Hi, we need a chest of drawers for folded clothes, to stand next to the oak beds we already sell. Most buyers are couples sharing a room, so each person's small things should be kept apart from the bulky stuff. I want at least 180 litres inside the drawers. It can take up 1,050 mm of wall, stand 560 mm off it with everything that sticks out, and be 1,400 mm high. Leave 150 mm clear underneath for cleaning. Allow 12 kg of clothes in a drawer for bulky things, 6 kg in one for small things, and 40 kg on top. A full drawer should open with a one-handed pull of 30 N and bring at least 250 mm of its inside clear of the case. Bedrooms are dry in winter and damp in summer, and nothing may split or jam.

Safety comes first. People put the washing away with everything open, so all the drawers must be able to stand open together. Even then it has to stay up without being fixed to the wall, to ASTM F2057-23. That includes 27.2 kg on the front of an open drawer with the rear feet raised 11 mm. We also supply wall restraints to ASTM F3096, for studs at 400 mm centres. Floors can be 10 mm out of level.

We'd make about 600 a year, and it should cost us no more than €600 each. It arrives built, and whatever is left for the customer should need only a screwdriver. Two people have to get it upstairs, so no single lift over 90 kg.

The designer's answer:

## What tips it over

The hard case is a child on an open top drawer while every other drawer is out. The weight is 27.2 kg, or 267 N. With 265 mm of travel it acts 263 mm in front of the front feet: 267 × 0.263 = 70 N m, before the drawers' own weight. Stability therefore settles the travel, the layout and the mass.

The other loads are 400 N on the top, 120 N in a large drawer and 60 N in a small one. The program sets them at 450, 150 and 75 N, for margin.

## Choices weighed

| Question | Taken | Alternative | Why it loses |
|---|---|---|---|
| Drawer layout | two narrow over four wide, rows 212 mm high | two columns of three | at 1,050 × 560 mm and the same row height it holds at most 166 litres |
| | | six full-width rows | it fits 1,400 mm only with rows of about 200 mm, and more drawer weight hangs in front when all are open |
| Staying up | steel ballast | interlock | all drawers must open together |
| | | wall restraint alone | it must stand unfixed |
| Ballast position | behind the back | middle of the case floor | lever 232 mm instead of 447, so 1.9 times the steel |
| Runners | ball-bearing slides | wooden runners | 120 N of clothes × 0.3 friction = 36 N, over the limit |
| Case panels | oak-veneered plywood | solid oak | 440 mm across the grain moves about 4 mm between seasons, and it costs more |
| Base | leg frames beside the case | four legs under the floor | a knock at the foot has a 191 mm lever on a 20 mm board |

## Drawers and their travel

The case is 866 wide, 440 deep and 1,060 high. The wide boxes are 776 × 354 mm inside and the narrow ones 353 × 354. Usable heights are 141 mm in the lowest, 161 in the next three and 121 in the top pair. Together: 38.8 + 3 × 44.3 + 2 × 15.2 = 202 litres.

The slides are 350 long. With the travel limited as below, longer ones would only add room that stays under the case. The out-stop is ordered at 265 mm. At 300, the 126 kg of open drawers, clothes and child would add 126 × 9.81 × 0.035 = 43 N m, more than the reserve below. Each slide is 12.7 thick and has 12.9 of room.

A child on a wide drawer, with 12 kg of clothes and about 8 kg of drawer, puts 27 + 12 + 8 = 47 kg on its two slides. Slides 42 high and rated 35 kg would be overloaded, so all are 46 high and rated 50 kg. They are no thicker, so the boxes keep their width.

With the child midway between a narrow drawer's slides, their worst screw is in the divider: 133.5 + 133.5 × 335 / 224 = 333 N from the child alone. A full wide drawer loads its front screws more: 133.5 × 535 / 224 for the child and at least 98 × 337 / 224 for clothes and drawer, together 466 N. The screws' hold in the plywood must be tested at that load. Screws from the divider's two faces are offset by 24 mm so that they pass each other.

Drawer fronts overlap the case with 3 mm gaps. Their screws pass through 8 mm holes in the box, so each front can be set 2 mm either way.

## Ballast and wall cables

Four steel flats, 200 × 10 × 570, stand in the 10 mm recess behind the back. Each weighs 8.9 kg. Their moment about the front feet is 4 × 8.9 × 9.81 × 0.447 = 156 N m.

The worst case is every drawer full and out, the child on a top one and the rear feet raised. With 300 mm of travel and the front feet 28 mm behind the case front, I estimate that the chest would be 85 N m short. The shorter travel, and feet 40 mm further forward, give back 126 × 9.81 × 0.035 + 201 × 9.81 × 0.04 = 122 N m; the 201 kg are chest, clothes and child. That leaves 122 − 85 = 37 N m, which must be tested.

Without the flats the chest would be 156 − 37 = 119 N m short. So glue and two screws hold each one for good, and they stay on when the chest is carried.

Two bought cable kits screw to the top rear rail, 400 apart. Holes every 40 mm let the pair move up to 80 mm either way to meet the studs. Beyond that the chest itself must shift, by 120 mm at most.

## Leg frames

Each frame is two oak legs mitred to a rail. It reaches 99 mm up the case side, where three dowels and two screws hold it. Two bearers under the case tie the frames together. The rear legs lean so that their feet land 412 mm from the case front, under the heavy back. The front legs splay, and their feet land 12 mm ahead of the case front. Each foot is 26 mm wide, which leaves 4 mm of oak beside the leveller's sleeve. A 10 mm rod stops each pair of legs from spreading.

Worst foot load: the loaded chest is 114 + 60 + 40 = 214 kg. If it all sat on the front pair, each foot would take 1,050 N. The child adds at most 267 N to the nearer one. That is 1,317 N, or 134 kg, so I use M8 levellers rated 150 kg. On a splayed front leg this load has a 32 mm lever at the bearer: 1,317 × 0.032 = 42 N m, or about 7 MPa in the oak.

## Materials and processes at 600 a year

This volume suits routing programs and drilling jigs. It does not pay for moulds.

| Pieces | Material | Process | What it asks of the shape |
|---|---|---|---|
| Sides, top, bottom, divider, drawer fronts | oak-veneered plywood | CNC routed, drilled | stock thickness; stopped grooves with round ends |
| Edge lippings | oak | moulded strip, cut or mitred | 2 mm thick; cores cut 2 mm short |
| Case rails, bearers | oak | planed, crosscut, bored | grain along the length |
| Legs, frame rails | oak | routed from blanks | grain along each member; dowelled mitres |
| Drawer boxes, back | plywood | routed, dovetailed; panels sawn | 4 mm of wood left outside each socket |
| Ballast, rods | mild steel | sawn, powder coated | stock bar |
| Pull bars and posts | mild steel | sawn or turned, welded, coated | flat seats for the posts |
| Grips | leather | cut flat, glued round the bar | one straight seam, behind |

Slides, levellers, threaded sleeves, cable kits, dowels and screws are bought.

## Order of assembly

1. Glue the lippings to their boards.
2. Dowel the bottom, rails and divider between the sides. Slide the back down its grooves, then glue the top on.
3. Screw the bearers under the case. Glue up each leg frame with its rod trapped between the legs, and fix it to bearers and side.
4. Glue and screw on the ballast.
5. Screw the slides in through the drawer openings. Drawing the middle rail out 64 mm uncovers the screws (40 mm on the divider's left face).
6. Glue each box round its bottom, add drawer rails, front and pull, and push the drawer in. Even the gaps.
7. Screw on the cable kits.

## Check against the brief

| Target | Verdict |
|---|---|
| 1,050 × 560 × 1,400 mm | met: 926 wide, 501 deep from grips to cables, 1,251 high |
| 180 litres, small things apart | met: 202 litres, one narrow drawer each |
| 150 mm clear below | met: 171 mm under the bearers |
| 250 mm of drawer in the open | met: 254 mm on all six |
| 40 kg on top | to be tested; the top alone sees about 3 MPa |
| 12 and 6 kg in the drawers | to be tested; a wide bottom sees about 1 MPa |
| 30 N pull | to be tested; the slide's detent decides it |
| No splitting or jamming | to be tested; plywood panels keep movement small |
| All drawers open together | met: no interlock |
| ASTM F2057-23, unfixed | to be tested; with full drawers and a child the estimated reserve is 37 N m |
| ASTM F3096, studs at 400 | spacing met where the chest can shift up to 120 mm; restraints to be tested |
| Floor 10 mm out | met: 12 mm of lift with 8 mm of thread still engaged |
| Arrives built, screwdriver only | met: levelling, putting the drawers in and wall screws remain |
| Lift of 90 kg | met by estimate: 75 kg with the drawers out and the ballast on |
| €600 | not costed; veneered board, stock bar and bought slides serve it, but parts and labour must be priced before release |

Weak spots:

- The complete chest weighs 114 kg, too much for one lift. The drawers must be taken out for carrying: at an estimated 39 kg they leave 114 − 39 = 75 kg to lift. A label on the top must tell the carriers so; it isn't in the model yet.
- The 37 N m in reserve against tipping is only an estimate until the tip tests. The cables are a second guard; each is rated 1,000 N.
- The last 354 − 254 = 100 mm inside each drawer stays under the case.
- A child on a full wide drawer puts 47 kg on slides rated 50 kg, and more than half of it hangs at the very front. That must be tested.

Please don't sell the chest until it has passed its tip tests.

design.py (build123d, millimetres) builds the pieces and their assembly, and ends with product, the parts list, where each made piece names the folder of its shop programs. Its other words: bodies: what moves as one, the first standing still; joins: how the copies of a body hold; joints: a tree, each at 0 in the pose drawn; flexible: thin and springy; stops: copies that meet at the end of a range; order: each copy with the way it comes from, and how far; show: about six seconds of the product at work; carries: the load of its use; yearly: how many are made in a year; spec: the ratings, loads, sizes and flows of such a product. Part 1 of 2:

FILE: design.py
"""Tall oak chest: two narrow drawers over four wide ones, on ball-bearing slides, between two leg frames."""
from collections import defaultdict
from math import radians, sqrt, tan

from build123d import *


# Case; its heights count from its underside
WIDTH, DEPTH, HEIGHT = 866, 440, 1060
CASE_Z = 191
PANEL = 20  # rails, and boards with their veneers
EASE = 1
LIP = 2  # solid oak lipping on the boards' show edges
ROWS = 5
PITCH = HEIGHT / ROWS
INNER = WIDTH - 2 * PANEL
RAIL_W = 45
THIN = 6  # back and drawer bottoms
GROOVE_W, THIN_PLAY = THIN + 0.5, 1.5  # the thin panels' room in thickness, and in length and width
BACK_FACE, BACK_GROOVE = DEPTH - 16, 8  # the back's inner face and its groove's depth
BACK_Y = BACK_FACE + GROOVE_W / 2
BACK_Z = PANEL - BACK_GROOVE
BACK_W, BACK_H = INNER + 2 * BACK_GROOVE - THIN_PLAY, HEIGHT - 2 * BACK_Z - THIN_PLAY
RUN_OUT = 4  # a stopped groove runs past its panel's corner
RAIL_Y = [RAIL_W / 2, BACK_FACE - RAIL_W / 2]
FRONT_RAILS = [(RAIL_Y[0], row * PITCH) for row in range(1, ROWS - 1)]
REAR_RAILS = [(RAIL_Y[1], row * PITCH) for row in (1, 2)]  # they tie the sides and hold the counterweights
WEB_Z = [HEIGHT - PITCH, HEIGHT - 1.5 * PANEL]  # the rails under and over the divider
DIVIDER_RAILS = [(y, z) for z in WEB_Z for y in RAIL_Y]
DIVIDER_Z = WEB_Z[0] + PANEL / 2
DIVIDER_H, DIVIDER_L = WEB_Z[1] - WEB_Z[0] - PANEL, RAIL_Y[1] + RAIL_W / 2

# Dowels and screws
DOWEL_D, DOWEL_L, LONG_DOWEL_L = 8, 30, 40
DOWEL_HOLE, GLUE_ROOM = DOWEL_D + 0.1, 1
IN_FACE = 12  # a case dowel's length in the face of a board
FACE_BORE, EDGE_BORE, BASE_BORE = IN_FACE + GLUE_ROOM, DOWEL_L - IN_FACE + GLUE_ROOM, LONG_DOWEL_L / 2 + GLUE_ROOM
RAIL_DOWELS, BASE_DOWELS = (-11, 11), (-6.5, 6.5)
PANEL_DOWELS = [64, 160, 256, 352]
SIDE_DOWELS = [(y, PANEL / 2) for y in PANEL_DOWELS] + [(y + d, z) for y, z in FRONT_RAILS + REAR_RAILS + DIVIDER_RAILS for d in RAIL_DOWELS]
SCREW_D, SCREW_HEAD, PILOT, CLEAR = 4, 8, 2.8, 4.5
WAFER_T, WASHER_HEAD, SCREW_POINT, SCREW_PITCH = 1.5, 15, 3, 1.8  # screws whose low heads sit flat on a fitting or over a wide hole
RAIL_SCREW_L, SLIDE_SCREW_L, FRONT_SCREW_L, BEARER_SCREW_L, FRAME_SCREW_L = 12, 16, 25, 35, 40

# Counterweights: steel flats that stand on the bottom's ledge behind the back
WEIGHT_W, WEIGHT_T, WEIGHT_H, WEIGHT_PITCH = 200, 10, 570, 205
WEIGHT_X = [(k - 1.5) * WEIGHT_PITCH for k in range(4)]
WEIGHT_SCREW_L = 40

# Two anti-tip kits (ASTM F3096), each a steel cable between a bracket on the upper rear rail and one for the wall
BRACKET_L, BRACKET_H, BRACKET_T, BRACKET_PITCH = 60, 18, 2, 40
BRACKET_HOLES = (-BRACKET_PITCH / 2, BRACKET_PITCH / 2)
BRIDGE_W, BRIDGE_H, BRIDGE_RISE = 14, 6, 8
STRAP_D, STRAP_L, EYE_R = 1.5, 150, 4
FERRULE_D, FERRULE_L, COUPLING_D, COUPLING_L = 4, 8, 6, 20
ANCHOR_X = (-200, 200)  # for studs at 400 centres
ANCHOR_HOLES = [(k - 7.5) * BRACKET_PITCH for k in range(16)]  # a bracket can be moved along these to meet any stud
ANCHOR_SCREW_L = 35

# Leg frames; their heights count from the floor
FRAME_T, FRAME_TOP, FRAME_RAIL_H = 30, 290, 36
LEG_TOP_W, LEG_FOOT_W = 38, 26
CORNER_R, CROOK_R, ROUND_R = 20, 8, 5
FRONT, REAR = -1, 1
RAKE = {FRONT: 9, REAR: 6.5}  # of each leg's outer edge
FOOT_Y = {FRONT: -12, REAR: 412}  # from the case's front; the front feet stand ahead of it, against tipping
PAD_D, PAD_H = 16, 5
STUD_D, STUD_PITCH, STUD_L = 8, 1.25, 20  # M8 leveller
INSERT_D, INSERT_L = 11, 22  # M8 glue-in sleeve that stands on the floor of its hole
INSERT_HOLE = INSERT_D + 0.1
ROD_D, ROD_Z = 10, 57
ROD_HOLE, ROD_IN = 10.3, 14  # room for coat and glue
CROOK_Z = FRAME_TOP - FRAME_RAIL_H
MITRE_DOWEL_Z = CROOK_Z + 10
LEG_SCREW_Z = 238  # below the lowest slide, where a screwdriver reaches it
FRAME_DOWELS = [(y, CROOK_Z + FRAME_RAIL_H / 2) for y in (144, 224, 304)]  # between frame rail and case side
BEARER_W, BEARER_H = 30, 20
BEARER_Z = CASE_Z - BEARER_H / 2
BEARER_SCREWS = (-360, -120, 120, 360)

# Three-rail side-mount slide, 12.7 thick, the cabinet rail's holes on the 32 mm system
SLIDE_L, SLIDE_T, STEEL = 350, 12.7, 1.2
CABINET_H, MIDDLE_H, RUNNER_H = 46, 37, 28
BALL_D, BALL_X, CAGE_L = 4, 7.6, 154
TRAVEL = 265  # the slide's out-stop is set short of its length, against tipping
STAGE = SLIDE_L / 2  # the drawer rail's share of the travel
MIDDLE_STAGE = TRAVEL - STAGE
RUNNER_SETBACK, SLIDE_Z = 2, 57  # behind the box's front, and over its lower edge
SHUT_GAP = 1  # between a shut front and the case, so that the slide reaches its detent
SLIDE_SETBACK = RUNNER_SETBACK - SHUT_GAP  # behind the case's front
SIDE_PLAY = 0.2  # each slide's sprung mounting tabs take up 0 to 0.5 of extra room
CABINET_HOLES, ACCESS = [35, 99, 259], 64  # with the middle rail drawn out by ACCESS, its holes uncover the screws
SECOND_HOLE = 24  # behind the first in each mounting tab, so that screws from both faces of the divider pass each other
MIDDLE_WEB, MIDDLE_FRONT, MIDDLE_END = 3.4, 6, SLIDE_L - STEEL
RIB_W, RIB_DEPTH = 16, 0.5  # pressed along the middle rail's web, over the screw heads
LANCE_Y, LANCE_R, LANCE_W = 12, 9, 2  # the curved cut at its front end
TAB_L, TAB_Z = 6, 9  # stop tabs

# Drawers
GAP, FRONT_T, FRONT_R = 3, 18, 1.5
FRONT_H = PITCH - GAP
WIDE, NARROW = "Wide", "Narrow"
FRONT_W = {WIDE: WIDTH, NARROW: (WIDTH - GAP) / 2}
OPENING = {WIDE: INNER, NARROW: (INNER - PANEL) / 2}
BOX_W = {size: opening - 2 * (SLIDE_T + SIDE_PLAY) for size, opening in OPENING.items()}
BOX_L, BOX_T, BOX_LIFT, BOX_R = 378, 12, 5, 1.5
BOX_H = {"Lower": 160, "Middle": 180, "Upper": 140}
BOX_Z = [PANEL + BOX_LIFT] + [row * PITCH + PANEL / 2 + BOX_LIFT for row in range(1, ROWS)]
BOX_X, NARROW_X = (OPENING[NARROW] + PANEL) / 2, (FRONT_W[NARROW] + GAP) / 2  # middles of an upper box and its front
RUNNER_HOLES = [BOX_L / 2 + y for y in (-138, -42, 42, 138)]
TAILS, TAIL_EDGE, TAIL_L, TAIL_T = 5, 16, 8, 5.5  # half-blind dovetails; a tail's round back begins TAIL_T deep
TAIL_W, TAIL_FLARE, TAIL_PLAY = 12.7, 14, 0.1  # for a 1/2 inch, 14 degree cutter
MOUTH_W = TAIL_W - 2 * TAIL_L * tan(radians(TAIL_FLARE))
SOCKET_IN = TAIL_T - TAIL_PLAY  # the tail's back beds in the socket's end, which sets the box's width
BOX_GROOVE = 5
FRONT_SCREW_X, FRONT_SCREW_Z = {WIDE: 340, NARROW: 140}, 30
FLOAT_HOLE = 8  # in the box front: a drawer front can be set 2 each way before its screws are tightened
DRAWERS = [  # row, side, kind of box, how far it stands open
    (0, 0, "Lower", 258), (1, 0, "Middle", 233), (2, 0, "Middle", 154), (3, 0, "Middle", 104), (4, -1, "Upper", 34), (4, 1, "Upper", 34)]

# Pulls
BAR_D, BAR_OFF, BAR_CHAMFER = 16, 28, 1
BAR_L, GRIP_L, POST_SPAN = {WIDE: 440, NARROW: 240}, {WIDE: 322, NARROW: 118}, {WIDE: 384, NARROW: 192}
POST_D, POST_CHAMFER = 12, 0.3
POST_SEAT_D, POST_SEAT = POST_D + 0.1, 3  # flat seats in the bar
POST_L = BAR_OFF - BAR_D / 2 + POST_SEAT
PULL_SCREW_L, POST_THREAD, POST_DRILL, TAP_DRILL = 40, 12, 15, 3.3  # M4
PULL_HOLE = 5.5  # play for the welded posts' spacing
WASHER_D, WASHER_HOLE, WASHER_T = 16, 4.3, 1.2  # M4 penny washer
LEATHER, SEAM = 1, 2  # thickness; degrees left open at the seam behind the bar

X, Y, Z = Vector(1, 0, 0), Vector(0, 1, 0), Vector(0, 0, 1)
MIN, MID, MAX = Align.MIN, Align.CENTER, Align.MAX
BOTH = (-1, 1)


def aim(point, out):
    """A place whose z axis points along `out`."""
    return Plane(origin=point, z_dir=out).location


def bore(points, out, d, depth):
    with Locations(*[aim(p, out) for p in points]):
        Hole(d / 2, depth)


def countersink(points, out, depth):
    with Locations(*[aim(p, out) for p in points]):
        CounterSinkHole(CLEAR / 2, SCREW_HEAD / 2, depth, 90)


def handed(part, hand):
    """The right-hand piece as it is, or its mirror for the left."""
    return part if hand > 0 else mirror(part, Plane.YZ)


def lipping(length, width, mitres, radius=0):
    """An oak strip along x, glued on z = 0; `mitres` says which of its ends meet another. Its edges are rounded or eased."""
    start, end = mitres
    with BuildPart() as strip:
        with BuildSketch(Plane.XZ):
            Polygon((-length / 2, 0), (length / 2, 0), (length / 2 + end * LIP, LIP), (-length / 2 - start * LIP, LIP), align=None)
        extrude(amount=width / 2, both=True)
        edges = strip.edges().filter_by(Axis.X).group_by(Axis.Z)[-1]
        fillet(edges, radius) if radius else chamfer(edges, EASE)
    return strip.part


# ---- Case

def case_side(hand):
    height = HEIGHT - PANEL
    with BuildPart() as side:
        with Locations((0, LIP, 0)):
            Box(PANEL, DEPTH - LIP, height, align=MIN)
        outer = side.faces().sort_by(Axis.X)[-1].edges()
        chamfer([outer.sort_by(Axis.Z)[0], outer.sort_by(Axis.Y)[-1]], EASE)
        with BuildSketch(Plane.YZ):
            with Locations((BACK_Y, BACK_Z - RUN_OUT)):
                SlotOverall(height, GROOVE_W, rotation=90, align=(MIN, MID))
        extrude(amount=BACK_GROOVE, mode=Mode.SUBTRACT)
        bore([(0, y, z) for y, z in SIDE_DOWELS], -X, DOWEL_HOLE, FACE_BORE)
        bore([(PANEL / 2, y, height) for y in PANEL_DOWELS], Z, DOWEL_HOLE, EDGE_BORE)
        bore([(0, SLIDE_SETBACK + y, z + SLIDE_Z) for y in CABINET_HOLES for z in BOX_Z], -X, PILOT, SLIDE_SCREW_L - 1)
        countersink([(0, y, z - CASE_Z) for y, z in frame_screws()], -X, PANEL)
        bore([(PANEL, y, z - CASE_Z) for y, z in FRAME_DOWELS], X, DOWEL_HOLE, FACE_BORE)
    return handed(side.part, hand)


def make_left_side():
    return case_side(-1)


def make_right_side():
    return case_side(1)


def make_top():
    with BuildPart() as top:
        with Locations((0, LIP, 0)):
            Box(WIDTH - 2 * LIP, DEPTH - LIP, PANEL, align=(MID, MIN, MIN))
        with BuildSketch():
            with Locations((0, BACK_Y)):
                SlotOverall(BACK_W + 2 * RUN_OUT, GROOVE_W)
        extrude(amount=BACK_GROOVE, mode=Mode.SUBTRACT)
        bore([(s * (WIDTH - PANEL) / 2, y, 0) for s in BOTH for y in PANEL_DOWELS], -Z, DOWEL_HOLE, FACE_BORE)
    return top.part


def make_bottom():
    with BuildPart() as bottom:
        with Locations((0, LIP, 0)):
            Box(INNER, DEPTH - LIP, PANEL, align=(MID, MIN, MIN))
        with Locations((0, BACK_Y, PANEL)):
            Box(INNER, GROOVE_W, BACK_GROOVE, align=(MID, MID, MAX), mode=Mode.SUBTRACT)
        bore([(s * INNER / 2, y, PANEL / 2) for s in BOTH for y in PANEL_DOWELS], X, DOWEL_HOLE, EDGE_BORE)
        bore([(x, leg_middle(end, BEARER_Z), 0) for x in BEARER_SCREWS for end in BOTH], -Z, PILOT, BEARER_SCREW_L - BEARER_H + 1)
    return bottom.part


def make_back():
    with BuildPart() as back:
        Box(BACK_W, THIN, BACK_H, align=(MID, MIN, MIN))
        bore([(x, 0, WEB_Z[1] - BACK_Z) for x in ANCHOR_HOLES], Y, CLEAR, THIN)
        bore([(x, 0, z - BACK_Z) for x in WEIGHT_X for _, z in REAR_RAILS], Y, CLEAR, THIN)
    return back.part


def make_front_rail():
    with BuildPart() as rail:
        Box(INNER, RAIL_W, PANEL)
        bore([(s * INNER / 2, y, 0) for s in BOTH for y in RAIL_DOWELS], X, DOWEL_HOLE, EDGE_BORE)
    return rail.part


def make_rear_rail():
    with BuildPart() as rail:
        add(make_front_rail())
        bore([(x, RAIL_W / 2, 0) for x in WEIGHT_X], Y, PILOT, WEIGHT_SCREW_L - WEIGHT_T - THIN + 2)
    return rail.part


def make_divider_rail():
    with BuildPart() as rail:
        add(make_front_rail())
        bore([(0, y, PANEL / 2) for y in RAIL_DOWELS], Z, DOWEL_HOLE, FACE_BORE)
    return rail.part


def make_anchor_rail():
    """The upper rear rail, which takes the anti-tip brackets' screws."""
    with BuildPart() as rail:
        add(make_divider_rail())
        bore([(x, RAIL_W / 2, 0) for x in ANCHOR_HOLES], Y, PILOT, ANCHOR_SCREW_L - THIN - BRACKET_T + 1)
    return rail.part


def make_divider():
    with BuildPart() as divider:
        with Locations((0, LIP, 0)):
            Box(PANEL, DIVIDER_L - LIP, DIVIDER_H, align=(MID, MIN, MIN))
        bore([(0, y + d, z) for y in RAIL_Y for d in RAIL_DOWELS for z in (0, DIVIDER_H)], Z, DOWEL_HOLE, EDGE_BORE)
        bore([(0, SLIDE_SETBACK + y + d, BOX_LIFT + SLIDE_Z) for y in CABINET_HOLES for d in (0, SECOND_HOLE)], X, PILOT, PANEL)
    return divider.part


def make_side_lipping():
    return lipping(HEIGHT - PANEL, PANEL, (False, False))


def make_top_lipping():
    return lipping(WIDTH - 2 * LIP, PANEL, (True, True))


def make_top_end_lipping():
    return lipping(DEPTH - LIP, PANEL, (False, True))


def make_bottom_lipping():
    return lipping(INNER, PANEL, (False, False))


def make_divider_lipping():
    return lipping(DIVIDER_H, PANEL, (False, False))


def make_counterweight():
    with BuildPart() as weight:
        Box(WEIGHT_W, WEIGHT_T, WEIGHT_H, align=(MID, MIN, MIN))
        countersink([(0, WEIGHT_T, z - PANEL) for _, z in REAR_RAILS], Y, WEIGHT_T)
    return weight.part


# ---- Base

def foot_y(end):
    return FOOT_Y[end]


def leg_outer(end, z):
    return foot_y(end) + end * (LEG_FOOT_W / 2 - (z - PAD_H) * tan(radians(RAKE[end])))


def leg_inner(end, z):
    return leg_outer(end, z) - end * (LEG_FOOT_W + (LEG_TOP_W - LEG_FOOT_W) * (z - PAD_H) / (CROOK_Z - PAD_H))


def leg_middle(end, z):
    return (leg_outer(end, z) + leg_inner(end, z)) / 2


def mitre_y(end, z):
    crook, corner = leg_inner(end, CROOK_Z), leg_outer(end, FRAME_TOP)
    return crook + (corner - crook) * (z - CROOK_Z) / FRAME_RAIL_H


def frame_screws():
    """(y, z) of the screws into the two legs."""
    return [(leg_middle(end, LEG_SCREW_Z), LEG_SCREW_Z) for end in BOTH]


def leg_corners(end):
    return [(leg_outer(end, FRAME_TOP), FRAME_TOP), (leg_outer(end, PAD_H), PAD_H), (leg_inner(end, PAD_H), PAD_H), (leg_inner(end, CROOK_Z), CROOK_Z)]


def frame():
    """The whole right-hand frame, which the mitres part into two legs and a rail."""
    with BuildPart() as whole:
        with BuildSketch(Plane.YZ) as outline:
            Polygon(*leg_corners(FRONT), *leg_corners(REAR)[::-1], align=None)
            fillet(outline.vertices().group_by(Axis.Y)[-1], CORNER_R)
            fillet(outline.vertices().filter_by_position(Axis.Y, CROOK_Z - 0.01, CROOK_Z + 0.01), CROOK_R)
        extrude(amount=FRAME_T)
        fillet([e for f in whole.faces().filter_by(Axis.X) for e in f.edges() if e.center().Z > PAD_H + 1], ROUND_R)
        bore([(0, y, z) for y, z in frame_screws()], -X, PILOT, FRAME_SCREW_L - PANEL + 2)
        bore([(0, y, z) for y, z in FRAME_DOWELS], -X, DOWEL_HOLE, EDGE_BORE)
        bore([(FRAME_T / 2 + x, mitre_y(end, MITRE_DOWEL_Z), MITRE_DOWEL_Z) for x in BASE_DOWELS for end in BOTH], Y, DOWEL_HOLE, BASE_BORE)
    return whole.part


def rail_zone():
    """The room between the two mitres."""
    low, high = CROOK_Z - CROOK_R, FRAME_TOP + 1
    with BuildPart() as zone:
        with BuildSketch(Plane.YZ):
            Polygon(*[(mitre_y(end, z), z) for end, z in ((FRONT, low), (REAR, low), (REAR, high), (FRONT, high))], align=None)
        extrude(amount=FRAME_T)
    return zone.part


def frame_rail(hand):
    whole, zone = frame(), rail_zone()
    with BuildPart() as rail:
        add(whole)
        add(zone, mode=Mode.INTERSECT)
    return handed(rail.part, hand)


def leg_blank(end):
    return (frame() - rail_zone()).solids().sort_by(Axis.Y)[0 if end == FRONT else -1]


def leg(end, hand):
    blank = leg_blank(end)
    with BuildPart() as part:
        add(blank)
        bore([(0, leg_middle(end, BEARER_Z) + y, BEARER_Z) for y in BASE_DOWELS], -X, DOWEL_HOLE, BASE_BORE)
        bore([(FRAME_T / 2, leg_inner(end, ROD_Z), ROD_Z)], Y, ROD_HOLE, ROD_IN + 1.5)
        bore([(FRAME_T / 2, foot_y(end), PAD_H)], -Z, INSERT_HOLE, INSERT_L)
    return handed(part.part, hand)


def make_left_frame_rail():
    return frame_rail(-1)


def make_right_frame_rail():
    return frame_rail(1)


def make_left_front_leg():
    return leg(FRONT, -1)


def make_right_front_leg():
    return leg(FRONT, 1)


def make_left_rear_leg():
    return leg(REAR, -1)


def make_right_rear_leg():
    return leg(REAR, 1)


def make_bearer():
    with BuildPart() as bearer:
        Box(WIDTH, BEARER_W, BEARER_H)
        bore([(s * WIDTH / 2, y, 0) for s in BOTH for y in BASE_DOWELS], X, DOWEL_HOLE, BASE_BORE)
        countersink([(x, 0, -BEARER_H / 2) for x in BEARER_SCREWS], -Z, BEARER_H)
    return bearer.part


ROD_L = round(leg_inner(REAR, ROD_Z) - leg_inner(FRONT, ROD_Z)) + 2 * ROD_IN


def make_stretcher_rod():
    with BuildPart() as rod:
        Cylinder(ROD_D / 2, ROD_L)
    return rod.part


# ---- Drawers

def size_of(kind):
    return NARROW if kind == "Upper" else WIDE


def tail_heights(kind):
    return [TAIL_EDGE + k * (BOX_H[kind] - 2 * TAIL_EDGE) / (TAILS - 1) for k in range(TAILS)]


def front_middle(kind):
    """Height of the front's middle over the lower edge of its box."""
    return PITCH / 2 - BOX_LIFT - (PANEL if kind == "Lower" else PANEL / 2)


def pull_holes(size):
    return [(s * POST_SPAN[size] / 2, 0) for s in BOTH]


def front_holes(size):
    return [(s * FRONT_SCREW_X[size], t * FRONT_SCREW_Z) for s in BOTH for t in BOTH]


def drawer_front(size):
    with BuildPart() as front:
        Box(FRONT_W[size] - 2 * LIP, FRONT_T, FRONT_H - 2 * LIP, align=(MID, MAX, MID))
        bore([(x, 0, z) for x, z in pull_holes(size)], Y, PULL_HOLE, FRONT_T)
        bore([(x, 0, z) for x, z in front_holes(size)], Y, PILOT, FRONT_SCREW_L - BOX_T + 1)
    return front.part


def make_wide_front():
    return drawer_front(WIDE)


def make_narrow_front():
    return drawer_front(NARROW)


def front_lipping(overall):
    return lipping(overall - 2 * LIP, FRONT_T, (True, True), FRONT_R)


def make_wide_front_lipping():
    return front_lipping(FRONT_W[WIDE])


def make_narrow_front_lipping():
    return front_lipping(FRONT_W[NARROW])


def make_front_end_lipping():
    return front_lipping(FRONT_H)


def dovetail(play):
    """A socket, or with play its tail: round at the back, flat toward +x, its root on y = 0."""
    half = [(TAIL_W / 2 - play, -TAIL_L), (MOUTH_W / 2 - play, 0)]
    with BuildPart() as tail:
        with BuildSketch():
            Polygon((0, -TAIL_L), *half, (0, 0), align=None)
        revolve(axis=Axis.Y)
        split(bisect_by=Plane.YZ, keep=Keep.BOTTOM)
        with BuildSketch(Plane.ZY):
            Polygon(*half, *[(-r, y) for r, y in half[::-1]], align=None)
        extrude(amount=TAIL_T, dir=X)
    return tail.part

def box_side(kind):
    """Its outer face lies on x = 0."""
    shoulder, tail = BOX_L / 2 - BOX_T, dovetail(TAIL_PLAY)
    with BuildPart() as side:
        Box(BOX_T, 2 * shoulder, BOX_H[kind], align=(MIN, MID, MIN))
        fillet(side.edges().filter_by(Axis.Y).group_by(Axis.Z)[-1], BOX_R)
        with Locations(*[Location((TAIL_T, s * shoulder, z), (90 - 90 * s, 0, 180)) for s in BOTH for z in tail_heights(kind)]):
            add(tail)
        with Locations((BOX_T, 0, TAIL_EDGE)):
            Box(BOX_GROOVE, BOX_L, GROOVE_W, align=(MAX, MID, MID), mode=Mode.SUBTRACT)
        bore([(0, y - BOX_L / 2, SLIDE_Z) for y in RUNNER_HOLES], -X, PILOT, RAIL_SCREW_L - 2)
    return side.part


def box_back(kind):
    """Its inner face lies on y = 0."""
    width, socket = BOX_W[size_of(kind)], dovetail(0)
    with BuildPart() as back:
        Box(width, BOX_T, BOX_H[kind], align=(MID, MAX, MIN))
        with Locations(*[Location((s * (width / 2 - SOCKET_IN), 0, z), (0, 90 - 90 * s, 0)) for s in BOTH for z in tail_heights(kind)]):
            add(socket, mode=Mode.SUBTRACT)
        with Locations((0, 0, TAIL_EDGE)):
            Box(width, BOX_GROOVE, GROOVE_W, align=(MID, MAX, MID), mode=Mode.SUBTRACT)
    return back.part

def box_front(kind, hand=0):
    """A box back with the holes for the front and the pull."""
    size, blank = size_of(kind), box_back(kind)
    middle = Vector(hand * (NARROW_X - BOX_X), 0, front_middle(kind))
    with BuildPart() as front:
        add(blank)
        bore([middle + (x, 0, z) for x, z in pull_holes(size) + front_holes(size)], Y, FLOAT_HOLE, BOX_T)
    return front.part


def box_bottom(size):
    inset = 2 * (BOX_T - BOX_GROOVE) + THIN_PLAY
    with BuildPart() as bottom:
        Box(BOX_W[size] - inset, BOX_L - inset, THIN)
    return bottom.part


def make_lower_box_side():
    return box_side("Lower")


def make_middle_box_side():
    return box_side("Middle")


def make_upper_box_side():
    return box_side("Upper")


def make_lower_box_back():
    return box_back("Lower")


def make_middle_box_back():
    return box_back("Middle")


def make_upper_box_back():
    return box_back("Upper")


def make_lower_box_front():
    return box_front("Lower")


def make_middle_box_front():
    return box_front("Middle")


def make_upper_left_box_front():
    return box_front("Upper", -1)


def make_upper_right_box_front():
    return box_front("Upper", 1)


def make_wide_box_bottom():
    return box_bottom(WIDE)


def make_narrow_box_bottom():
    return box_bottom(NARROW)


# ---- Pulls

def pull_bar(size):
    with BuildPart() as bar:
        Cylinder(BAR_D / 2, BAR_L[size], rotation=(0, 90, 0))
        chamfer(bar.edges().filter_by(GeomType.CIRCLE), BAR_CHAMFER)
        bore([(x, BAR_D / 2, 0) for x, _ in pull_holes(size)], Y, POST_SEAT_D, POST_SEAT)
    return bar.part


def grip(size):
    with BuildPart() as wrap:
        with BuildSketch():
            with Locations((0, BAR_D / 2)):
                Rectangle(GRIP_L[size], LEATHER, align=(MID, MIN))
        revolve(axis=Axis.X, revolution_arc=360 - SEAM)
    return wrap.part


def make_wide_pull_bar():
    return pull_bar(WIDE)


def make_narrow_pull_bar():
    return pull_bar(NARROW)


def make_wide_grip():
    return grip(WIDE)


def make_narrow_grip():
    return grip(NARROW)


def make_pull_post():
    """Its foot, which stands on the drawer front, lies on z = 0."""
    with BuildPart() as post:
        Cylinder(POST_D / 2, POST_L, align=(MID, MID, MAX))
        chamfer(post.edges().sort_by(Axis.Z)[-1], POST_CHAMFER)
        Hole(SCREW_D / 2, POST_THREAD)
        Hole(TAP_DRILL / 2, POST_DRILL)
    return post.part


# ---- Bought parts

def slide_channel(height, web, lip, turned, start, end):
    """A rolled rail along y; x runs from the case wall to the drawer."""
    with BuildPart() as rail:
        with BuildSketch(Plane.XZ.offset(-end)):
            with Locations(((web + lip) / 2, 0)):
                Rectangle(abs(lip - web), height)
                Rectangle(abs(lip - web) - 2 * STEEL, height - 2 * STEEL, mode=Mode.SUBTRACT)
            with Locations((lip, 0)):
                Rectangle(3 * STEEL, height - 2 * STEEL - 2 * turned, mode=Mode.SUBTRACT)
        extrude(amount=end - start)
        fillet(rail.edges().filter_by(Axis.Y).group_by(Axis.X)[0 if web < lip else -1], STEEL)
    return rail.part


def ball_rows(outer, inner, y):
    return Locations(*[aim((BALL_X, y, s * (outer + inner - 2 * STEEL) / 4), Y) for s in BOTH])


def make_slide_cabinet_rail():
    channel = slide_channel(CABINET_H, 0, SLIDE_T - 1.8, 1.5, 0, SLIDE_L)
    with BuildPart() as rail:
        add(channel)
        with ball_rows(CABINET_H, MIDDLE_H, SLIDE_L / 2):
            Cylinder(BALL_D / 2 + 0.05, SLIDE_L, mode=Mode.SUBTRACT)
        with Locations((0, MIDDLE_END, 0)):
            Box(SLIDE_T - 3, STEEL, CABINET_H / 3, align=(MIN, MIN, MID))  # stops the middle rail going in
        with Locations(*[(0, 0, s * TAB_Z) for s in BOTH]):
            Box(MIDDLE_WEB - 0.3, TAB_L, 5, align=(MIN, MIN, MID))  # and coming out
        with Locations(*[(0, y + SECOND_HOLE / 2, 0) for y in CABINET_HOLES]):
            Box(SIDE_PLAY, SECOND_HOLE + 14, 14, align=(MAX, MID, MID))
        bore([(0, y + d, 0) for y in CABINET_HOLES for d in (0, SECOND_HOLE)], X, CLEAR, 2 * STEEL)
    return rail.part


def make_slide_middle_rail():
    channel = slide_channel(MIDDLE_H, MIDDLE_WEB, SLIDE_T - 1.4, 1.5, MIDDLE_FRONT, MIDDLE_END)
    with BuildPart() as rail:
        add(channel)
        with Locations((MIDDLE_WEB, MIDDLE_FRONT, 0)):
            Box(STEEL + RIB_DEPTH, MIDDLE_END - MIDDLE_FRONT, RIB_W + 2 * STEEL, align=(MIN, MIN, MID))
            Box(RIB_DEPTH, SLIDE_L, RIB_W, align=(MIN, MIN, MID), mode=Mode.SUBTRACT)
        with BuildSketch(Plane.YZ.offset(MIDDLE_WEB)):
            SlotArc(Edge.make_circle(LANCE_R, Plane((LANCE_Y, 0)), -70, 70), LANCE_W)
        extrude(amount=2 * STEEL, mode=Mode.SUBTRACT)
        bore([(MIDDLE_WEB, y + ACCESS, 0) for y in CABINET_HOLES], X, SCREW_HEAD + 4, 2 * STEEL)
        bore([(MIDDLE_WEB, y, 0) for y in (30, 50)], X, SCREW_HEAD, 2 * STEEL)
        with Locations(*[(MIDDLE_WEB, TAB_L + MIDDLE_STAGE, s * TAB_Z) for s in BOTH]):
            Box(MIDDLE_WEB - STEEL - 0.3, TAB_L, 5, align=(MAX, MIN, MID))  # meet the cabinet rail's tabs
        with Locations((MIDDLE_WEB, MIDDLE_END, 0)):
            Box(SLIDE_T - MIDDLE_WEB - 0.3, STEEL, RUNNER_H / 2, align=(MIN, MAX, MID))  # stops the drawer rail going in
        with Locations((MIDDLE_WEB, MIDDLE_FRONT, 0)):
            Box(5.6, TAB_L, RUNNER_H / 2, align=(MIN, MIN, MID))  # meets the catch
        with ball_rows(CABINET_H, MIDDLE_H, SLIDE_L - CAGE_L / 2 - 14):
            Cylinder(BALL_D / 2, CAGE_L)
        with ball_rows(MIDDLE_H, RUNNER_H, CAGE_L / 2 + 14):
            Cylinder(BALL_D / 2, CAGE_L)
    return rail.part


def make_slide_drawer_rail():
    channel = slide_channel(RUNNER_H, SLIDE_T, 5.2, 0, 0, MIDDLE_END - STEEL)
    with BuildPart() as rail:
        add(channel)
        with ball_rows(MIDDLE_H, RUNNER_H, SLIDE_L / 2):
            Cylinder(BALL_D / 2 + 0.05, SLIDE_L, mode=Mode.SUBTRACT)
        spare = [RUNNER_HOLES[0] + 16, RUNNER_HOLES[1] - 16]
        bore([(SLIDE_T, y - RUNNER_SETBACK, 0) for y in RUNNER_HOLES + spare], X, CLEAR, 2 * STEEL)
    return rail.part


def make_slide_catch():
    """The springy release lever in the drawer rail: its barb rides over the middle rail's tab going in, and stops on it coming out."""
    web, barb = SLIDE_T - STEEL, MIDDLE_FRONT + TAB_L + STAGE
    with BuildPart() as catch:
        with BuildSketch():
            Polygon((web, barb - 30), (web, barb + 20), (web - 1.5, barb + 20), (web - 1.5, barb + 8), (web - 3.2, barb),
                    (web - 1.5, barb), (web - 1.5, barb - 30), align=None)
        extrude(amount=RUNNER_H / 3, both=True)
    return catch.part


def make_dowel(length=DOWEL_L):
    with BuildPart() as dowel:
        Cylinder(DOWEL_D / 2, length)
        chamfer(dowel.edges().filter_by(GeomType.CIRCLE), 1)
    return dowel.part


def make_wood_screw(length):
    r, head = SCREW_D / 2, SCREW_HEAD / 2
    with BuildPart() as screw:
        with BuildSketch(Plane.XZ):
            Polygon((0, 0), (0, -length), (0.15, -length), (r, 1.2 * SCREW_D - length), (r, r - head), (head, 0), align=None)
        revolve(axis=Axis.Z)
    return screw.part


def make_wafer_screw(length, head=SCREW_HEAD):
    """A wood screw with a short point and a low head, whose flat underside lies on z = 0."""
    r = SCREW_D / 2
    with BuildPart() as screw:
        with BuildSketch(Plane.XZ):
            Polygon((0, WAFER_T), (0, -length), (0.15, -length), (r, SCREW_POINT - length), (r, 0), (head / 2, 0), (head / 2, WAFER_T), align=None)
        revolve(axis=Axis.Z)
        fillet(screw.edges().sort_by(Axis.Z)[-1], 1)
    return screw.part


def make_pull_screw():
    with BuildPart() as screw:
        Cylinder(SCREW_HEAD / 2, 3.1, align=(MID, MID, MIN))
        fillet(screw.edges().sort_by(Axis.Z)[-1], 1.7)
        Cylinder(SCREW_D / 2, PULL_SCREW_L, align=(MID, MID, MAX))
    return screw.part


def make_insert():
    with BuildPart() as insert:
        Cylinder(INSERT_D / 2, INSERT_L, align=(MID, MID, MIN))
        Hole(STUD_D / 2)
    return insert.part


def make_leveller():
    with BuildPart() as foot:
        Cylinder(PAD_D / 2, PAD_H, align=(MID, MID, MAX))
        fillet(foot.edges().sort_by(Axis.Z)[0], 1.5)
        Cylinder(STUD_D / 2, STUD_L, align=(MID, MID, MIN))
    return foot.part


def make_pull_washer():
    with BuildPart() as washer:
        Cylinder(WASHER_D / 2, WASHER_T, align=(MID, MID, MIN))
        fillet(washer.edges().sort_by(Axis.Z)[-1], 0.2 * WASHER_T)
        Hole(WASHER_HOLE / 2)
    return washer.part


def make_anti_tip_bracket():
    """An eye plate: a bridge on a strip, whose foot lies on y = 0."""
    with BuildPart() as bracket:
        Box(BRIDGE_W + 2 * BRACKET_T, BRIDGE_RISE + BRACKET_T, BRIDGE_H, align=(MID, MIN, MID))
        fillet(bracket.edges().filter_by(Axis.Z).group_by(Axis.Y)[-1], BRACKET_T)
        Box(BRIDGE_W, BRIDGE_RISE, BRIDGE_H, align=(MID, MIN, MID), mode=Mode.SUBTRACT)
        Box(BRACKET_L, BRACKET_T, BRACKET_H, align=(MID, MIN, MID))
        bore([(x, 0, 0) for x in BRACKET_HOLES], Y, CLEAR, BRACKET_T)
    return bracket.part


def make_anti_tip_strap():
    """A cable with a swaged eye at each end, the upper one at the origin; the screw coupling parts it in the middle."""
    with BuildPart() as strap:
        with Locations(aim((0, 0, 0), X), aim((0, 0, -STRAP_L), Y)):
            Torus(EYE_R + STRAP_D / 2, STRAP_D / 2)
        with Locations((0, 0, -EYE_R - FERRULE_L / 2), (0, 0, EYE_R + FERRULE_L / 2 - STRAP_L)):
            Cylinder(FERRULE_D / 2, FERRULE_L)
        with Locations((0, 0, -STRAP_L / 2)):
            Cylinder(STRAP_D / 2, STRAP_L - 2 * EYE_R - FERRULE_L)
            Cylinder(COUPLING_D / 2, COUPLING_L)
    return strap.part


# ---- Where each copy goes, what it is joined to, and in what order

places, bodies = defaultdict(list), {"case": []}
joins, joints, stops = [], [], []


def copy(piece, place, *held_by, how="glue"):
    """Adds a copy of a piece, joined to others, and gives its name."""
    places[piece].append(place)
    name = f"{piece}-{len(places[piece])}"
    joins.extend([name, other, how] for other in held_by)
    return name


def put(names, way=None, travel=0):
    step = {"put": [names] if isinstance(names, str) else list(names)}
    return step if way is None else {**step, "from": list(way), "travel": travel}


def group(name, steps, way, travel):
    return [{"group": name, "steps": steps}, put("@" + name, way, travel)]


def screws(piece, spots, out):
    return put([copy(piece, aim(p, out)) for p in spots], out, FRAME_SCREW_L)


def dowel(face, into_edge, *boards):
    """A case dowel that stands in one board's face and runs into the other's edge."""
    return copy("Dowel", aim(Vector(face) + into_edge * (DOWEL_L / 2 - IN_FACE), into_edge), *boards)


def lipped(board, *strips):
    """Steps that glue a board's lippings on; each is given by its piece, the middle of its edge, the way it runs and the way it faces."""
    return [put(board), *[put(copy(piece, Plane(at, along, out).location, board), out, PANEL) for piece, at, along, out in strips]]


HAND = {-1: "Left", 1: "Right"}


def build_case():
    sides = {s: copy(f"{HAND[s]} side", Pos(s * INNER / 2, 0, CASE_Z)) for s in BOTH}
    bottom = copy("Bottom", Pos(0, 0, CASE_Z))
    rails = [copy(piece, Pos(0, y, CASE_Z + z)) for piece, spots in (("Front rail", FRONT_RAILS), ("Rear rail", REAR_RAILS)) for y, z in spots]
    web = [copy(piece, Location((0, y, CASE_Z + z), (0, 180 * (z > DIVIDER_Z), 0)))
           for piece, (y, z) in zip(["Divider rail"] * 3 + ["Anchor rail"], DIVIDER_RAILS)]
    divider = copy("Divider", Pos(0, 0, CASE_Z + DIVIDER_Z))
    top = copy("Top", Pos(0, 0, CASE_Z + HEIGHT - PANEL), *web[2:])
    back = copy("Back", Pos(0, BACK_FACE, CASE_Z + BACK_Z), bottom, *sides.values(), top)
    side_steps = {s: lipped(sides[s], ("Side lipping", (s * (WIDTH - PANEL) / 2, LIP, CASE_Z + (HEIGHT - PANEL) / 2), Z, -Y)) for s in BOTH}
    bottom_steps = lipped(bottom, ("Bottom lipping", (0, LIP, CASE_Z + PANEL / 2), X, -Y))
    top_z = CASE_Z + HEIGHT - PANEL / 2
    top_steps = lipped(top, ("Top lipping", (0, LIP, top_z), X, -Y),
                       *[("Top end lipping", (s * (WIDTH / 2 - LIP), (DEPTH + LIP) / 2, top_z), -Y, s * X) for s in BOTH])
    web_steps = lipped(divider, ("Divider lipping", (0, LIP, CASE_Z + DIVIDER_Z + DIVIDER_H / 2), Z, -Y))
    for way, z, pair in ((-Z, DIVIDER_Z, web[:2]), (Z, DIVIDER_Z + DIVIDER_H, web[2:])):
        pins = [dowel((0, y + d, CASE_Z + z), -way, rail, divider) for y, rail in zip(RAIL_Y, pair) for d in RAIL_DOWELS]
        web_steps += [put(pins, way, DOWEL_L), put(pair, way, DOWEL_L)]
    boards = [bottom] * len(PANEL_DOWELS) + [rail for rail in rails + web for _ in RAIL_DOWELS]
    pins = {s: [dowel((s * INNER / 2, y, CASE_Z + z), -s * X, sides[s], board) for (y, z), board in zip(SIDE_DOWELS, boards)] for s in BOTH}
    top_pins = [dowel((s * (WIDTH - PANEL) / 2, y, CASE_Z + HEIGHT - PANEL), -Z, top, sides[s]) for s in BOTH for y in PANEL_DOWELS]
    return [*side_steps[-1], put(pins[-1], X, DOWEL_L), *group("bottom", bottom_steps, X, DOWEL_L), put(rails, X, DOWEL_L),
            *group("divider", web_steps, X, DOWEL_L), put(pins[1], X, DOWEL_L), *group("right side", side_steps[1], X, DOWEL_L),
            put(back, Z, HEIGHT), put(top_pins, Z, DOWEL_L), *group("top", top_steps, Z, DOWEL_L)]


def build_base():
    bearers = {end: copy("Bearer", Pos(0, leg_middle(end, BEARER_Z), BEARER_Z)) for end in BOTH}
    steps = [put(bearers.values(), -Z, BEARER_H),
             screws("Bearer screw", [(x, leg_middle(end, BEARER_Z), CASE_Z - BEARER_H) for x in BEARER_SCREWS for end in BOTH], -Z)]
    for s in BOTH:
        wall, middle = s * WIDTH / 2, s * (WIDTH + FRAME_T) / 2
        rail = copy(f"{HAND[s]} frame rail", Pos(wall, 0, 0))
        legs = {end: copy(f"{HAND[s]} {name} leg", Pos(wall, 0, 0), rail) for end, name in ((FRONT, "front"), (REAR, "rear"))}
        rod = copy("Stretcher rod", aim((middle, (leg_inner(FRONT, ROD_Z) + leg_inner(REAR, ROD_Z)) / 2, ROD_Z), Y), *legs.values())
        mitre = {end: [copy("Long dowel", aim((middle + x, mitre_y(end, MITRE_DOWEL_Z), MITRE_DOWEL_Z), Y), rail, legs[end]) for x in BASE_DOWELS]
                 for end in BOTH}
        feet = [(middle, foot_y(end), PAD_H) for end in BOTH]
        inserts = [copy("Insert", Pos(foot), legs[end]) for foot, end in zip(feet, BOTH)]
        levellers = [copy("Leveller", Pos(foot)) for foot in feet]
        for leveller, foot in zip(levellers, feet):
            bodies[leveller.lower()] = [leveller]
            joints.append({"name": leveller.lower(), "type": "screw", "on": "case", "moves": leveller.lower(), "at": foot, "axis": [0, 0, -1],
                           "pitch": STUD_PITCH, "range": [0, 360 * (STUD_L + 1) / STUD_PITCH], "comes_out": True})
        glue_up = [put(rail), *[put(mitre[end], end * Y, LONG_DOWEL_L) for end in BOTH], put(legs[FRONT], -Y, LONG_DOWEL_L),
                   put(rod, Y, 2 * ROD_IN), put(legs[REAR], Y, LONG_DOWEL_L),
                   put(inserts, -Z, 2 * INSERT_L), put(levellers, -Z, 2 * STUD_L)]
        pins = [copy("Long dowel", aim((wall, leg_middle(end, BEARER_Z) + y, BEARER_Z), X), bearers[end], legs[end]) for end in BOTH for y in BASE_DOWELS]
        pins += [dowel((wall, y, z), s * X, f"{HAND[s]} side-1", rail) for y, z in FRAME_DOWELS]
        steps += [put(pins, s * X, LONG_DOWEL_L), *group(f"{HAND[s]} frame", glue_up, s * X, LONG_DOWEL_L),
                  screws("Frame screw", [(s * INNER / 2, y, z) for y, z in frame_screws()], -s * X)]
    return steps


def build_pull(size, face):
    """The welded pull with its grip; `face` is the middle of the drawer front's outer face."""
    bar = copy(f"{size} pull bar", Pos(face - Y * BAR_OFF))
    posts = [copy("Pull post", aim(face + X * x, Y), bar, how="weld") for x, _ in pull_holes(size)]  # TIG, dressed
    wrap = copy(f"{size} grip", Pos(face - Y * BAR_OFF), bar)
    return [put(bar), put(posts, Y, POST_L), {"put": [wrap], "in_place": "wound"}]


def slide_joint(body, on, at, drawn, stage, shut, opened, **more):
    joints.append({"name": body, "type": "slide", "on": on, "moves": body, "at": list(at), "axis": [0, -1, 0],
                   "range": [-drawn, stage - drawn], **more})
    stops.extend([{"joint": body, "at": -drawn, "between": shut}, {"joint": body, "at": stage - drawn, "between": opened}])


def build_front(size, face):
    """The drawer front, lipped all round; `face` is the middle of its back."""
    middle = face - Y * FRONT_T / 2
    return lipped(copy(f"{size} front", Pos(face)),
                  *[(f"{size} front lipping", middle + s * Z * (FRONT_H / 2 - LIP), X, s * Z) for s in BOTH],
                  *[("Front end lipping", middle + s * X * (FRONT_W[size] / 2 - LIP), Z, s * X) for s in BOTH])

def build_drawer(name, row, hand, kind, out):
    size = size_of(kind)
    box = Vector(hand * BOX_X, -out - SHUT_GAP, CASE_Z + BOX_Z[row])  # middle of the box's lower front edge
    face = Vector(hand * NARROW_X, -out - SHUT_GAP, CASE_Z + (row + 0.5) * PITCH)  # middle of the front's back
    middle_out = max(out - STAGE, 0)  # the drawer rail runs out first and takes the middle rail along
    edges = {s: box + (s * BOX_W[size] / 2, 0, 0) for s in BOTH}

    def slide(s, y):
        return Location(edges[s] + (s * SLIDE_T, out + RUNNER_SETBACK - y, SLIDE_Z), (0, 90 + 90 * s, 0))

    steps, cabinets, middles, runners, catches = [], {}, {}, {}, {}
    for s in BOTH:
        cabinets[s], middles[s] = copy("Slide cabinet rail", slide(s, 0)), copy("Slide middle rail", slide(s, middle_out))
        runners[s], catches[s] = copy("Slide drawer rail", slide(s, out)), copy("Slide catch", slide(s, out))
        second = SECOND_HOLE if s == -hand == 1 else 0  # on the divider's left face
        spots = [slide(s, -y - second).position - s * STEEL * X for y in CABINET_HOLES]
        steps += [put([cabinets[s], middles[s]], -Y, SLIDE_L + SLIDE_SETBACK),
                  {**screws("Slide screw", spots, -s * X), "aside": {middles[s]: [0, middle_out - ACCESS + second, 0]}}]

    bottom = copy(f"{size} box bottom", Pos(box + (0, BOX_L / 2, TAIL_EDGE - (GROOVE_W - THIN) / 2)))
    ends = [copy(f"{kind} {HAND[hand].lower()} box front" if hand else f"{kind} box front", Pos(box + Y * BOX_T), bottom),
            copy(f"{kind} box back", Location(box + Y * (BOX_L - BOX_T), (0, 0, 180)), bottom)]
    build = [put(bottom), put(ends[0], -Y, BOX_T), put(ends[1], Y, BOX_T)]
    for s in BOTH:
        build += [put(copy(f"{kind} box side", Location(edges[s] + Y * BOX_L / 2, (0, 0, 90 + 90 * s)), *ends, bottom), s * X, 2 * BOX_T),
                  put([runners[s], catches[s]], s * X, SLIDE_T),
                  screws("Short slide screw", [edges[s] + (s * STEEL, y, SLIDE_Z) for y in RUNNER_HOLES], s * X)]
    front, pull = build_front(size, face), build_pull(size, face - Y * FRONT_T)
    build += [*group(f"{name} front", front, -Y, FRONT_T), screws("Front screw", [face + (x, BOX_T, z) for x, z in front_holes(size)], Y),
              *group(f"{name} pull", pull, -Y, BAR_OFF),
              *[screws(piece, [face + (x, y, z) for x, z in pull_holes(size)], Y) for piece, y in (("Pull washer", BOX_T), ("Pull screw", BOX_T + WASHER_T))]]

    bodies[name] = [c for step in build + front + pull for c in step.get("put", []) if c[0] != "@"]
    rails, runner_out = {s: f"{name} {HAND[s].lower()} rail" for s in BOTH}, out - middle_out
    room = {1: {name: middle_out - runner_out},  # each middle rail floats: it has its whole travel where the drawer leaves it room
            -1: {name: STAGE - runner_out, rails[1]: -middle_out}}
    for s in BOTH:
        bodies[rails[s]] = [middles[s]]
        slide_joint(rails[s], "case", slide(s, -STAGE).position, middle_out, MIDDLE_STAGE,
                    [middles[s], cabinets[s]], [middles[s], cabinets[s]], after=room[s])
    slide_joint(name, rails[1], slide(1, -STAGE).position, runner_out, STAGE, [runners[1], middles[1]], [catches[1], middles[1]])
    return steps + group(name, build, -Y, BOX_L)

def build_counterweights():
    """They go on from behind, glued and screwed for good: without them the loaded chest can tip."""
    y = BACK_FACE + THIN
    return [put([copy("Counterweight", Pos(x, y, CASE_Z + PANEL), "Back-1") for x in WEIGHT_X], Y, 2 * WEIGHT_T),
            screws("Weight screw", [(x, y + WEIGHT_T, CASE_Z + z) for x in WEIGHT_X for _, z in REAR_RAILS], Y)]


def build_restraint(x):
    """An anti-tip kit as it is delivered, its wall bracket hanging on the cable. The owner parts the coupling, screws that bracket upright
    to a stud, both holes on its centre line, joins the coupling from above with the chest 120 from the wall, and pushes the chest back."""
    chest = Vector(x, BACK_FACE + THIN, CASE_Z + WEB_Z[1])
    eye = chest + (0, BRIDGE_RISE + BRACKET_T / 2, BRIDGE_H / 2 - sqrt(EYE_R**2 - BRACKET_T**2 / 4))
    hanging = eye - (0, (BRIDGE_RISE + BRACKET_T) / 2, STRAP_L + sqrt(EYE_R**2 - BRIDGE_H**2 / 4) + BRIDGE_W / 2)
    brackets = [copy("Anti-tip bracket", Pos(chest)), copy("Anti-tip bracket", Location(hanging, (0, 90, 0)))]
    kit = [put(brackets[0]), put(brackets[1], Y, BRACKET_H),
           {"put": [copy("Anti-tip strap", Pos(eye), *brackets, how="linked")], "in_place": "threaded"}]
    return [*group(f"anti-tip kit at {x}", kit, Y, BRACKET_H), screws("Anchor screw", [chest + (dx, BRACKET_T, 0) for dx in BRACKET_HOLES], Y)]


order = build_case() + build_base() + build_counterweights()
for number, drawer in enumerate(DRAWERS, 1):
    order += build_drawer(f"drawer {number}", *drawer)
for anchor in ANCHOR_X:
    order += build_restraint(anchor)


def copies(piece, part):
    return [place * part for place in places[piece]]


if __name__ == "__main__":
    assembly = Compound(children=[
        *copies("Left side", make_left_side()),  # Left side
        *copies("Right side", make_right_side()),  # Right side
        *copies("Top", make_top()),  # Top
        *copies("Bottom", make_bottom()),  # Bottom
        *copies("Back", make_back()),  # Back
        *copies("Front rail", make_front_rail()),  # Front rail
        *copies("Rear rail", make_rear_rail()),  # Rear rail
        *copies("Divider rail", make_divider_rail()),  # Divider rail
        *copies("Anchor rail", make_anchor_rail()),  # Anchor rail
        *copies("Divider", make_divider()),  # Divider
        *copies("Side lipping", make_side_lipping()),  # Side lipping
        *copies("Top lipping", make_top_lipping()),  # Top lipping
        *copies("Top end lipping", make_top_end_lipping()),  # Top end lipping
        *copies("Bottom lipping", make_bottom_lipping()),  # Bottom lipping
        *copies("Divider lipping", make_divider_lipping()),  # Divider lipping
        *copies("Counterweight", make_counterweight()),  # Counterweight
        *copies("Bearer", make_bearer()),  # Bearer
        *copies("Left frame rail", make_left_frame_rail()),  # Left frame rail
        *copies("Right frame rail", make_right_frame_rail()),  # Right frame rail
        *copies("Left front leg", make_left_front_leg()),  # Left front leg
        *copies("Right front leg", make_right_front_leg()),  # Right front leg
        *copies("Left rear leg", make_left_rear_leg()),  # Left rear leg
        *copies("Right rear leg", make_right_rear_leg()),  # Right rear leg
        *copies("Stretcher rod", make_stretcher_rod()),  # Stretcher rod
        *copies("Wide front", make_wide_front()),  # Wide front
        *copies("Narrow front", make_narrow_front()),  # Narrow front
        *copies("Wide front lipping", make_wide_front_lipping()),  # Wide front lipping
        *copies("Narrow front lipping", make_narrow_front_lipping()),  # Narrow front lipping
        *copies("Front end lipping", make_front_end_lipping()),  # Front end lipping
        *copies("Lower box side", make_lower_box_side()),  # Lower box side
        *copies("Middle box side", make_middle_box_side()),  # Middle box side
        *copies("Upper box side", make_upper_box_side()),  # Upper box side
        *copies("Lower box back", make_lower_box_back()),  # Lower box back
        *copies("Middle box back", make_middle_box_back()),  # Middle box back
        *copies("Upper box back", make_upper_box_back()),  # Upper box back
        *copies("Lower box front", make_lower_box_front()),  # Lower box front
        *copies("Middle box front", make_middle_box_front()),  # Middle box front
        *copies("Upper left box front", make_upper_left_box_front()),  # Upper left box front
        *copies("Upper right box front", make_upper_right_box_front()),  # Upper right box front
        *copies("Wide box bottom", make_wide_box_bottom()),  # Wide box bottom
        *copies("Narrow box bottom", make_narrow_box_bottom()),  # Narrow box bottom
        *copies("Wide pull bar", make_wide_pull_bar()),  # Wide pull bar
        *copies("Narrow pull bar", make_narrow_pull_bar()),  # Narrow pull bar
        *copies("Pull post", make_pull_post()),  # Pull post
        *copies("Wide grip", make_wide_grip()),  # Wide grip
        *copies("Narrow grip", make_narrow_grip()),  # Narrow grip
        *copies("Slide cabinet rail", make_slide_cabinet_rail()),  # Slide cabinet rail
        *copies("Slide middle rail", make_slide_middle_rail()),  # Slide middle rail
        *copies("Slide drawer rail", make_slide_drawer_rail()),  # Slide drawer rail
        *copies("Slide catch", make_slide_catch()),  # Slide catch
        *copies("Insert", make_insert()),  # Insert
        *copies("Leveller", make_leveller()),  # Leveller
        *copies("Dowel", make_dowel()),  # Dowel
        *copies("Pull screw", make_pull_screw()),  # Pull screw
        *copies("Long dowel", make_dowel(LONG_DOWEL_L)),  # Long dowel
        *copies("Short slide screw", make_wafer_screw(RAIL_SCREW_L)),  # Short slide screw
        *copies("Slide screw", make_wafer_screw(SLIDE_SCREW_L)),  # Slide screw
        *copies("Front screw", make_wafer_screw(FRONT_SCREW_L, WASHER_HEAD)),  # Front screw
        *copies("Bearer screw", make_wood_screw(BEARER_SCREW_L)),  # Bearer screw
        *copies("Frame screw", make_wood_screw(FRAME_SCREW_L)),  # Frame screw
        *copies("Weight screw", make_wood_screw(WEIGHT_SCREW_L)),  # Weight screw
        *copies("Pull washer", make_pull_washer()),  # Pull washer
        *copies("Anti-tip bracket", make_anti_tip_bracket()),  # Anti-tip bracket
        *copies("Anti-tip strap", make_anti_tip_strap()),  # Anti-tip strap
        *copies("Anchor screw", make_wafer_screw(ANCHOR_SCREW_L)),  # Anchor screw
    ])


def made(names, material, finish):
    return {name: {"folder": name.lower().replace(" ", "_"), "material": material, "finish": finish} for name in names}


def wafer_screw(length, head, grams, finish="zinc steel"):
    return {"bought": f"wafer-head wood screw {SCREW_D} x {length}, cross recess, head {head} x {WAFER_T}", "material": "zinc steel", "finish": finish,
            "grams": grams, "threads": [{"male": True, "d": SCREW_D, "pitch": -SCREW_PITCH, "from": [0, 0, 0], "to": [0, 0, -length]}]}


def pose(*opened):
    """Joint values that stand each drawer so far open."""
    move = {}
    for number, ((*_, drawn), out) in enumerate(zip(DRAWERS, opened), 1):
        move[f"drawer {number}"] = min(out, STAGE) - min(drawn, STAGE)
        for hand in ("left", "right"):
            move[f"drawer {number} {hand} rail"] = max(out, STAGE) - max(drawn, STAGE)
    return move


SLIDE = {"bought": f"ball-bearing drawer slide {CABINET_H} x {SLIDE_L}, three rails, opens {TRAVEL}, hold-in detent, 50 kg",
         "material": "zinc steel", "finish": "zinc steel"}
OAK, BOX_WOOD, GUNMETAL = "#d2b494 oak", "#e8c078 pine", "#333436 paint"  # oak under tinted lacquer, lacquered plywood, powder coat

product = {
    "name": "Tall six-drawer oak chest",
    "yearly": 600,
    "pieces": {
        **made(["Left side", "Right side", "Top", "Bottom", "Divider", "Wide front", "Narrow front"], "plywood", OAK),  # bought oak-veneered
        **made([name for name in places if name.endswith("lipping")], "oak", OAK),
        **made(["Front rail", "Rear rail", "Divider rail", "Anchor rail", "Bearer"], "oak", OAK),
        **made([f"{hand} {member}" for hand in HAND.values() for member in ("frame rail", "front leg", "rear leg")], "oak", OAK),
        **made([name for name in places if " box " in name] + ["Back"], "plywood", BOX_WOOD),
        **made(["Stretcher rod", "Wide pull bar", "Narrow pull bar", "Pull post", "Counterweight"], "mild steel S235", GUNMETAL),
        **made(["Wide grip", "Narrow grip"], "leather", "#b06a45 leather"),
        "Slide cabinet rail": {**SLIDE, "grams": 193},
        "Slide middle rail": {**SLIDE, "grams": 178},
        "Slide drawer rail": {**SLIDE, "grams": 133},
        "Slide catch": {**SLIDE, "material": "acetal (POM)", "finish": "black plastic", "grams": 2, "flexible": True},
        "Insert": {"bought": f"glue-in threaded sleeve M{STUD_D}, {INSERT_D} x {INSERT_L}", "material": "brass", "finish": "brass", "grams": 9,
                   "threads": [{"male": False, "d": STUD_D, "pitch": STUD_PITCH, "from": [0, 0, 0], "to": [0, 0, INSERT_L]}]},
        "Leveller": {"bought": f"levelling glide M{STUD_D} x {STUD_L}, nylon pad {PAD_D}, 150 kg", "material": "zinc steel", "finish": "black plastic", "grams": 10,
                     "threads": [{"male": True, "d": STUD_D, "pitch": STUD_PITCH, "from": [0, 0, 0], "to": [0, 0, STUD_L]}]},
        "Dowel": {"bought": f"wood dowel {DOWEL_D} x {DOWEL_L}, beech, fluted", "material": "beech", "finish": "beech", "grams": 1},
